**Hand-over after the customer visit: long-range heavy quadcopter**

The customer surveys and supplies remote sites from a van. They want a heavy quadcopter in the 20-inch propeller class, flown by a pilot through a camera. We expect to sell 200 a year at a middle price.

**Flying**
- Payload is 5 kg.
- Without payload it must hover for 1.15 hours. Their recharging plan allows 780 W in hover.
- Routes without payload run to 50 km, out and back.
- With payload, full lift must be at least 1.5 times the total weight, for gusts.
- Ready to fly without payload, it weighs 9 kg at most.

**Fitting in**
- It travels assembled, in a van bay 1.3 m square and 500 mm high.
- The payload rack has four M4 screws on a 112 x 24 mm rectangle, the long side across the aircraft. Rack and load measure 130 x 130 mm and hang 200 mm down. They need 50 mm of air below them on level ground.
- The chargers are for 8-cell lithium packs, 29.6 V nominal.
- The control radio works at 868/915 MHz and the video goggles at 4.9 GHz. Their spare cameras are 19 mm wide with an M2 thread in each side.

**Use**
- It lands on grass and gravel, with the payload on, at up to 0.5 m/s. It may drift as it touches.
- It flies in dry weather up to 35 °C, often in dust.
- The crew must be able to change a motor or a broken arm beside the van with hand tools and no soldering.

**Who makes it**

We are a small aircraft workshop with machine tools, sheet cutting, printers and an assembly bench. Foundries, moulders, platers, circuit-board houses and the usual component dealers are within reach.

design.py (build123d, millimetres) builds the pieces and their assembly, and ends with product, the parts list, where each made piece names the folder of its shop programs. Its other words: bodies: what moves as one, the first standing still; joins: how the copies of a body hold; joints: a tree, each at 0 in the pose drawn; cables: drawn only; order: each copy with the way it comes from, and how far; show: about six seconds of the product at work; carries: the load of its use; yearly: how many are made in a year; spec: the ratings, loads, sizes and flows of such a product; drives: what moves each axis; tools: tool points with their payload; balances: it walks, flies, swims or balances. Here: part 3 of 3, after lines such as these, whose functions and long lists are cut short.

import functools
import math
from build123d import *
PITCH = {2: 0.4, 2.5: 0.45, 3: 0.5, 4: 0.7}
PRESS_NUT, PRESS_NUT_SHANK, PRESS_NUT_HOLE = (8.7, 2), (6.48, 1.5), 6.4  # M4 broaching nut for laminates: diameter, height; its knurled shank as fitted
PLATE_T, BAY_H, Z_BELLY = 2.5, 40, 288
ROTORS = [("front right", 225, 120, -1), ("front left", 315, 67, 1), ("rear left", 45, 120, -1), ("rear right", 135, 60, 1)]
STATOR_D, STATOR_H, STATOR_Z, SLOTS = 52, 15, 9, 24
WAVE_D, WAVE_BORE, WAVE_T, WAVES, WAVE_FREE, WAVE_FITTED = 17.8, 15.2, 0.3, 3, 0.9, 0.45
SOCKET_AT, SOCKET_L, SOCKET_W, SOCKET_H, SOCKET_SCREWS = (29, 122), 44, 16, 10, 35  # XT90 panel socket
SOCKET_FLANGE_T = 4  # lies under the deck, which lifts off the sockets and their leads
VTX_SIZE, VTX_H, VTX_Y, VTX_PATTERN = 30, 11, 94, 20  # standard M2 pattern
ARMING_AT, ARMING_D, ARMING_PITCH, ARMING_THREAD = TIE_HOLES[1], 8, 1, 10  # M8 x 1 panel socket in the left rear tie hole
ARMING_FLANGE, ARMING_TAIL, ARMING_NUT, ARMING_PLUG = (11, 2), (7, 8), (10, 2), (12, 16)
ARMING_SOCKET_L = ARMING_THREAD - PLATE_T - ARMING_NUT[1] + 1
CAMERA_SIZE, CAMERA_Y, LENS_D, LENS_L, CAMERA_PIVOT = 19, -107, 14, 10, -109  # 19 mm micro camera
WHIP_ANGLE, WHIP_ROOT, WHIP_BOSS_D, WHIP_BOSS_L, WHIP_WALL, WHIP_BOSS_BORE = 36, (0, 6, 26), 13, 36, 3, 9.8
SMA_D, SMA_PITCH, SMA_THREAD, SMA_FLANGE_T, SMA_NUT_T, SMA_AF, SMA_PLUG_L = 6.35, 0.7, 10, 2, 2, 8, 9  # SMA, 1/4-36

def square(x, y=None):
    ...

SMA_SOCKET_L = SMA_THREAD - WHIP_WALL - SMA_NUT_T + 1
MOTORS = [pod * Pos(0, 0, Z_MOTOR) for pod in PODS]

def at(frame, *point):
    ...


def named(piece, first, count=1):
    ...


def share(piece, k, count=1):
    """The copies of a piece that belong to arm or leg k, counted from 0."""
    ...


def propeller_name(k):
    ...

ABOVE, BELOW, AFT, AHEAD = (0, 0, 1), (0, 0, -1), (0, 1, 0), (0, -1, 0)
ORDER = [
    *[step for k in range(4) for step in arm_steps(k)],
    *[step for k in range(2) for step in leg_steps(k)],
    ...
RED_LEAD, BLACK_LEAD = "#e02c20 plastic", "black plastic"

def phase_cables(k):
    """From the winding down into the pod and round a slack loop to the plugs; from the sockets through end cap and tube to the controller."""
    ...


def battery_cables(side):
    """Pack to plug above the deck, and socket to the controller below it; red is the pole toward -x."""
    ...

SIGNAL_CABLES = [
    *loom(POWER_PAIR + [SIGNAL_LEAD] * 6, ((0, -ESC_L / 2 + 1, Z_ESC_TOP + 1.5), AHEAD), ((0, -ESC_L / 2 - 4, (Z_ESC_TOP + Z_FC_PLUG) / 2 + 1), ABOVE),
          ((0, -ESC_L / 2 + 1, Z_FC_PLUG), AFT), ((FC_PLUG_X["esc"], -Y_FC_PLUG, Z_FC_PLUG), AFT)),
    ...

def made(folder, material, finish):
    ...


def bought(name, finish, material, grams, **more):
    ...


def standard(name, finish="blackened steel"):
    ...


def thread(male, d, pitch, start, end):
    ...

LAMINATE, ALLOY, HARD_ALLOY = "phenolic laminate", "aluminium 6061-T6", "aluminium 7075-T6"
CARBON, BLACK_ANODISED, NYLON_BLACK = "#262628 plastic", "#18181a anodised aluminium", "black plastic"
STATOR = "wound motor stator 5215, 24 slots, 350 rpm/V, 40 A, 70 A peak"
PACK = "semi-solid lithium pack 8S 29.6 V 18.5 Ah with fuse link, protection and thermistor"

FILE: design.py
STRAP, WHIP_UNIT = "hook-and-loop battery strap 25 mm with steel buckle", "video whip antenna 4.9 GHz, SMA"
SPRING_PIN = bought("spring pin ISO 8752 3 x 24", "blackened steel", "spring steel", 0.8)
ROTOR_PIECES = [("Motor shaft", 1), ("Bell", 1), ("Flux ring", 1), ("Magnet set", 1), ("Bearing inner ring", 2), ("Wave spring", 1), ("Retainer", 1), ("Retainer screw", 1),
                ("Propeller washer", 1), ("Propeller disc", 1), ("Propeller screw", 2)]
# A propeller takes 0.4 N m at 3600 rpm in empty hover, 0.7 N m at 4600 rpm with the payload, and 1.3 N m at the controller's speed limit
RATED_TORQUE, PEAK_TORQUE, TOP_RPM, TOP_THRUST, PAYLOAD_KG = 1.1, 1.8, 6200, 58, 5
LANDING, DRIFT = 400, 62  # newtons on each leg with the payload: touching down at 0.5 m/s, and dragged sideways at half a g


def spin(turns):
    """Turns of the four rotors, in the order of ROTORS."""
    return {r[0]: 360 * n for r, n in zip(ROTORS, turns)}


product = {
    "name": "Long-range heavy quadcopter, 20 inch",
    "yearly": 200,
    "pieces": {
        "Top plate": made("top_plate", LAMINATE, CARBON),
        "Middle plate": made("middle_plate", LAMINATE, CARBON),
        "Bottom plate": made("bottom_plate", LAMINATE, CARBON),
        "Column": made("column", ALLOY, BLACK_ANODISED),
        "Arm holder": made("arm_holder", ALLOY, BLACK_ANODISED),
        "Arm tube": made("arm_tube", LAMINATE, CARBON),
        "Tube end cap": made("tube_end_cap", "acetal (POM)", NYLON_BLACK),
        "Pod body": made("pod_body", ALLOY, BLACK_ANODISED),
        "Pod cap": made("pod_cap", ALLOY, BLACK_ANODISED),
        "Motor plate": made("motor_plate", LAMINATE, CARBON),
        "Pod cover": made("pod_cover", LAMINATE, CARBON),
        "Lead guard": made("lead_guard", "PA12", "dark grey plastic"),
        "Motor base": made("motor_base", ALLOY, "aluminium"),
        "Motor shaft": made("motor_shaft", "stainless steel 420", "stainless steel"),
        "Bell": made("bell", HARD_ALLOY, "aluminium"),
        "Flux ring": made("flux_ring", "mild steel S235", "black paint"),
        "Retainer": made("retainer", "stainless steel 304", "stainless steel"),
        "Propeller washer": made("propeller_washer", ALLOY, "aluminium"),
        # Each bell with its magnets is balanced by putty inside the flux ring, and each drilled propeller by sanding its heavy blade, to G6.3; neither is a machine step
        "Propeller CW": made("propeller_cw", "PA6-GF30", CARBON),
        "Propeller CCW": made("propeller_ccw", "PA6-GF30", CARBON),
        "Propeller disc": made("propeller_disc", ALLOY, "aluminium"),
        "Leg bracket": made("leg_bracket", ALLOY, BLACK_ANODISED),
        "Leg clamp": made("leg_clamp", ALLOY, BLACK_ANODISED),
        "Strut": made("strut", "FR4", CARBON),  # glass-fibre epoxy tube, as the skid
        "Tee seat": made("tee_seat", ALLOY, BLACK_ANODISED),
        "Skid": made("skid", "FR4", CARBON),
        "Skid cap": made("skid_cap", "rubber EPDM", "black rubber"),
        "Battery pad": made("battery_pad", "rubber EPDM", "black rubber"),

        "Camera holder": made("camera_holder", "PA12", NYLON_BLACK),
        "Lower antenna holder": made("lower_antenna_holder", "PA12", NYLON_BLACK),
        "Upper antenna holder": made("upper_antenna_holder", "PA12", NYLON_BLACK),
        "Socket bezel": made("socket_bezel", "PA12", NYLON_BLACK),
        "Heat sink": made("heat_sink", ALLOY, BLACK_ANODISED),
        "Gap pad": made("gap_pad", "silicone", "grey rubber"),  # ceramic-filled, 3 W/m K
        "Speed controller": made("speed_controller", "FR4", "black plastic"),
        "Flight controller": made("flight_controller", "FR4", "black plastic"),
        "Stator core": bought(STATOR, "dark grey paint", "electrical steel", 92),
        "Winding": bought(STATOR, "copper", "copper", 62),
        "Magnet set": bought("motor rotor magnet set, 28 poles, NdFeB N45SH, 15 mm", "nickel", "steel", 32),
        "Bearing outer ring": bought("BEARING 6802-2RS", "steel", "steel", 5),
        "Bearing inner ring": bought("BEARING 6802-2RS", "steel", "steel", 2.4),
        "Wave spring": bought(f"wave spring washer {WAVE_BORE} x {WAVE_D} x {WAVE_T}, {WAVES} waves, free height {WAVE_FREE}", "steel", "stainless spring steel 301", 0.2),
        "Motor socket": bought("4 mm bullet socket in its sleeve, 80 A", "black plastic", "brass", 1.2),
        "Motor plug": bought("4 mm bullet plug in its sleeve, 80 A", "black plastic", "brass", 1.2),
        "Stack grommet": bought("silicone stack grommet M3 for a 4 mm hole", "#3060c0 plastic", "silicone", 0.2),
        "Video transmitter": bought("video transmitter 4.9 GHz 12 V 6 W, with its own 25 mm cooler and thermal cut-back", BLACK_ANODISED, "aluminium", 26,
                                    threads=[thread(False, 2, PITCH[2], (x, y, 0), (x, y, 5)) for x, y in square(VTX_PATTERN)]),
        "Receiver": bought("diversity radio receiver 868/915 MHz, 5 V 0.5 W", "black plastic", "plastic", 4),
        "Arming socket": bought("two-pole panel socket M8 x 1", "brass", "brass", 4,
                                threads=[thread(True, ARMING_D, ARMING_PITCH, (0, 0, -PLATE_T), (0, 0, ARMING_THREAD - PLATE_T))]),
        "Arming nut": bought("panel nut M8 x 1", "brass", "brass", 0.6, threads=[thread(False, ARMING_D, ARMING_PITCH, (0, 0, 0), (0, 0, ARMING_NUT[1]))]),
        "Arming plug": bought("screw-on plug M8 x 1 with its two poles linked", RED_LEAD, "plastic", 3,
                              threads=[thread(False, ARMING_D, ARMING_PITCH, (0, 0, 0), (0, 0, ARMING_SOCKET_L))]),
        "Camera": bought("FPV camera 19 mm, 5 V 1 W", "black plastic", "plastic", 9,
                         threads=[thread(False, 2, PITCH[2], (s * CAMERA_SIZE / 2, CAMERA_PIVOT - CAMERA_Y, 0), (s * (CAMERA_SIZE / 2 - 3), CAMERA_PIVOT - CAMERA_Y, 0)) for s in (1, -1)]),
        "T antenna": bought("T antenna 868/915 MHz", "black plastic", "plastic", 3),
        "SMA jack": bought("SMA bulkhead jack on a pigtail", "brass", "brass", 3, threads=[thread(True, SMA_D, SMA_PITCH, (0, 0, -WHIP_WALL), (0, 0, SMA_THREAD - WHIP_WALL))]),
        "SMA nut": bought("SMA panel nut 1/4-36", "brass", "brass", 0.4, threads=[thread(False, SMA_D, SMA_PITCH, (0, 0, 0), (0, 0, SMA_NUT_T))]),
        "Whip plug": bought(WHIP_UNIT, "brass", "brass", 3, threads=[thread(False, SMA_D, SMA_PITCH, (0, 0, 0), (0, 0, SMA_SOCKET_L))]),
        "Whip": bought(WHIP_UNIT, "black plastic", "plastic", 9),
        "Battery socket": bought("XT90 panel socket with M3 inserts, 90 A", "black plastic", "PA6", 12,
                                 threads=[thread(False, 3, PITCH[3], (x, 0, -PLATE_T), (x, 0, -PLATE_T - SOCKET_FLANGE_T)) for x in (SOCKET_SCREWS / 2, -SOCKET_SCREWS / 2)]),
        "Battery plug": bought("XT90-S anti-spark plug, 90 A", "#f0c020 plastic", "PA6", 8),
        "Balance plug": bought("JST XH balance plug, 9 ways", "white plastic", "PA6", 1),
        "Pack cells": bought(PACK, "#4a5250 plastic", "plastic", 1950),
        "Pack sleeve": bought(PACK, "#0c6ee0 plastic", "PVC", 50),
        "Strap": bought(STRAP, "black fabric", "fabric", 7),
        "Buckle": bought(STRAP, "chrome", "steel", 3),
        "Payload nut": bought("broaching press nut M4 with knurled shank, for a 6.4 hole", "zinc steel", "steel", 0.9,
                              threads=[thread(False, 4, PITCH[4], (0, 0, -PRESS_NUT_SHANK[1]), (0, 0, PRESS_NUT[1]))]),
        "Deck screw": standard("ISO7380 M3x8"),
        "Column screw": standard("ISO7380 M3x8", "stainless steel"),
        "Belly screw": standard("ISO7380 M3x8"),
        "Bottom plate screw": standard("ISO7380 M3x10"),
        "Holder clamp screw": standard("ISO4762 M2.5x10"),
        "Lock bolt": standard("ISO4762 M3x40"),
        "Lock nut": standard("ISO10511 M3"),
        "Pod clamp screw": standard("ISO4762 M2.5x10"),
        "Pod plate screw": standard("ISO4762 M2.5x8"),
        "Motor screw": standard("ISO7380 M4x8"),
        "Retainer screw": standard("ISO7380 M4x8"),
        "Propeller screw": standard("ISO4762 M3x14"),
        "Saddle screw": standard("ISO7380 M3x16"),
        "Saddle tip screw": standard("ISO7380 M3x12"),
        "Bracket screw": standard("ISO7380 M3x8"),
        "Flange screw": standard("ISO4762 M3x8"),
        "Leg clamp screw": standard("ISO4762 M3x12"),
        "Tee bolt": standard("ISO4762 M3x35"),
        "Tee nut": standard("ISO10511 M3", "stainless steel"),
        "Tee pin": SPRING_PIN,
        "Leg pin": SPRING_PIN,
        "Stack screw": standard("ISO7380 M3x35"),
        "Stack washer": standard("ISO7089 M3"),
        "Stack nut": standard("ISO4032 M3"),
        "Stack lock nut": standard("ISO10511 M3"),
        "Transmitter screw": standard("ISO4762 M2x6"),
        "Camera screw": standard("ISO4762 M2x4"),
        "Socket screw": standard("ISO7380 M3x16"),
    },
    "bodies": {"frame": ["Middle plate-1"],
               **{f"{r[0]} rotor": [propeller_name(k), *[name for piece, count in ROTOR_PIECES for name in share(piece, k, count)]] for k, r in enumerate(ROTORS)}},
    # Every screw in a tapped metal hole is set with thread locker, which is not listed as a join
    # A strap's "tie" is its hook-and-loop closure, a plug's "press" its sprung contacts, and the "glue" of pads and receiver is adhesive tape
    "joins": [
        *[[f"{a}-{n}", f"{b}-{n}", how] for n in range(1, 5) for a, b, how in (
            ("Arm tube", "Arm holder", "clamp"), ("Arm tube", "Pod body", "clamp"), ("Arm tube", "Pod cap", "clamp"), ("Lead guard", "Motor plate", "glue"),
            ("Stator core", "Motor base", "glue"), ("Motor shaft", "Bell", "glue"), ("Flux ring", "Bell", "glue"), ("Magnet set", "Flux ring", "glue"))],
        *[[f"{a}-{n}", f"{b}-{(n + 1) // 2}", how] for a, b, how, count in (
            ("Bearing outer ring", "Motor base", "glue", 8), ("Tee pin", "Tee seat", "press", 4), ("Skid cap", "Skid", "press", 4), ("Strap", "Pack sleeve", "tie", 4))
          for n in range(1, count + 1)],
        *[[f"Strap-{n}", "Top plate-1", "tie"] for n in range(1, 5)],
        *[[f"{a}-{n}", f"{b}-{n}", how] for n in (1, 2) for a, b, how in (
            ("Strut", "Leg clamp", "clamp"), ("Strut", "Tee seat", "clamp"), ("Skid", "Tee seat", "clamp"), ("Leg pin", "Leg clamp", "press"), ("Battery plug", "Battery socket", "press"))],
        *[[f"Battery pad-{n}", "Top plate-1", "glue"] for n in (1, 2)],
        *[[f"Balance plug-{n}", "Top plate-1", "rests"] for n in (1, 2)],
        *[[f"Motor plug-{n}", f"Motor socket-{n}", "press"] for n in range(1, 13)],
        *[[f"Payload nut-{n}", "Bottom plate-1", "press"] for n in range(1, 5)],
        ["Receiver-1", "Middle plate-1", "glue"],
        ["T antenna-1", "Lower antenna holder-1", "snap"], ["T antenna-2", "Upper antenna holder-1", "snap"]],
    "joints": [{"name": r[0], "type": "hinge", "on": "frame", "moves": f"{r[0]} rotor", "at": at(motor, 0, 0, STATOR_Z + STATOR_H / 2), "axis": [0, 0, r[3]]} for r, motor in zip(ROTORS, MOTORS)],
    "drives": [{"joint": r[0], "by": share("Stator core", k) + share("Magnet set", k), "rated": RATED_TORQUE, "peak": PEAK_TORQUE, "speed": 6 * TOP_RPM, "brake": False} for k, r in enumerate(ROTORS)],
    "tools": [{"on": "Bottom plate-1", "at": [0, 0, Z_BELLY - PLATE_T], "payload_kg": PAYLOAD_KG}],
    "balances": True,
    "carries": [{"on": ["Bottom plate-1"], "newtons": round(9.81 * PAYLOAD_KG)}],
    # Rails
    #   Battery, 29.6 V (33.6 V full): two equally charged packs in parallel, each by an anti-spark XT90 and a 10 AWG pair to the speed controller;
    #     31 A in hover, 55 A with the payload, 100 A at rated torque, 140 A for seconds. Ten 4 A hybrid capacitors on that board take the bridges' ripple, 26 A with the payload, 39 A at rated torque.
    #   Battery through a 1 A fuse on the speed controller: the flight controller.
    #   12 V 0.2 A and 3.3 V on the speed controller: its gate drivers, supplied through the arming plug, and its four processors.
    #   12 V 0.5 A on the flight controller: video transmitter. 5 V 0.4 A: receiver and camera. 3.3 V 0.3 A: processor, gyro, barometer, flash.
    # Motors, 0.027 N m/A: 26 A with the payload, 40 A rated, 66 A peak. Each has a bridge of six MOSFET pairs on the speed controller and three 14 AWG wires through its arm,
    #   with bullet plugs under the pod's cover; they go in any order, since the controller sets the direction. Position from back-EMF, braking by the bridge.
    # Heat: the bridges lose 16 W with the payload and 32 W at rated torque, through gap pad and heat sink; the transmitter has its own fan, and stays in pit mode until armed.
    # Flight controller: eight-way lead to the speed controller (supply, four throttles, current, telemetry); keyed leads to camera, transmitter and receiver.
    # Antennas: a coaxial lead from the receiver to each T antenna, and one from the transmitter to the whip's jack.
    # The speed controller limits the rotors to 6200 rpm. Each of its processors reads the current in the battery's return and its own temperature, and limits its motor's current by duty and back-EMF.
    # Stop: the pilot disarms by radio, which shuts all four bridges; unscrewing the arming plug keeps them shut; pulling both battery plugs isolates the aircraft.
    "cables": [*[c for k in range(4) for c in phase_cables(k)], *battery_cables(1), *battery_cables(-1), *SIGNAL_CABLES],
    "order": ORDER,
    "show": [{"move": spin((1, 1, 1, 1)), "seconds": 1.2}, {"move": spin((5, 5, 5, 5)), "seconds": 1.4, "steady": True},
             {"move": spin((9, 8, 9, 8)), "seconds": 1.1, "steady": True}, {"move": spin((12, 11, 13, 12)), "seconds": 1.1, "steady": True},
             {"move": spin((14, 13, 15, 14)), "seconds": 1.4}],
    "spec": {"grams": 8200,  # as drawn: frame 2000, motors 1380, packs 4000, and propellers, boards and fittings; the leads add about 200
             "volts": 29.6, "watts": 870, "run_hours": 1.03,  # in hover without payload, as drawn; with the leads about 910 W and 0.99 h
             "loads": [*[{"on": name, "newtons": TOP_THRUST, "way": list(ABOVE)} for name in named("Motor base", 1, 4)],
                       *[{"joint": r[0], "newton_metres": PEAK_TORQUE} for r in ROTORS],
                       *[{"on": "Tee seat-1", "newtons": newtons, "way": list(direction)} for newtons, direction in ((LANDING, ABOVE), (DRIFT, (1, 0, 0)), (DRIFT, AFT))]]},
}
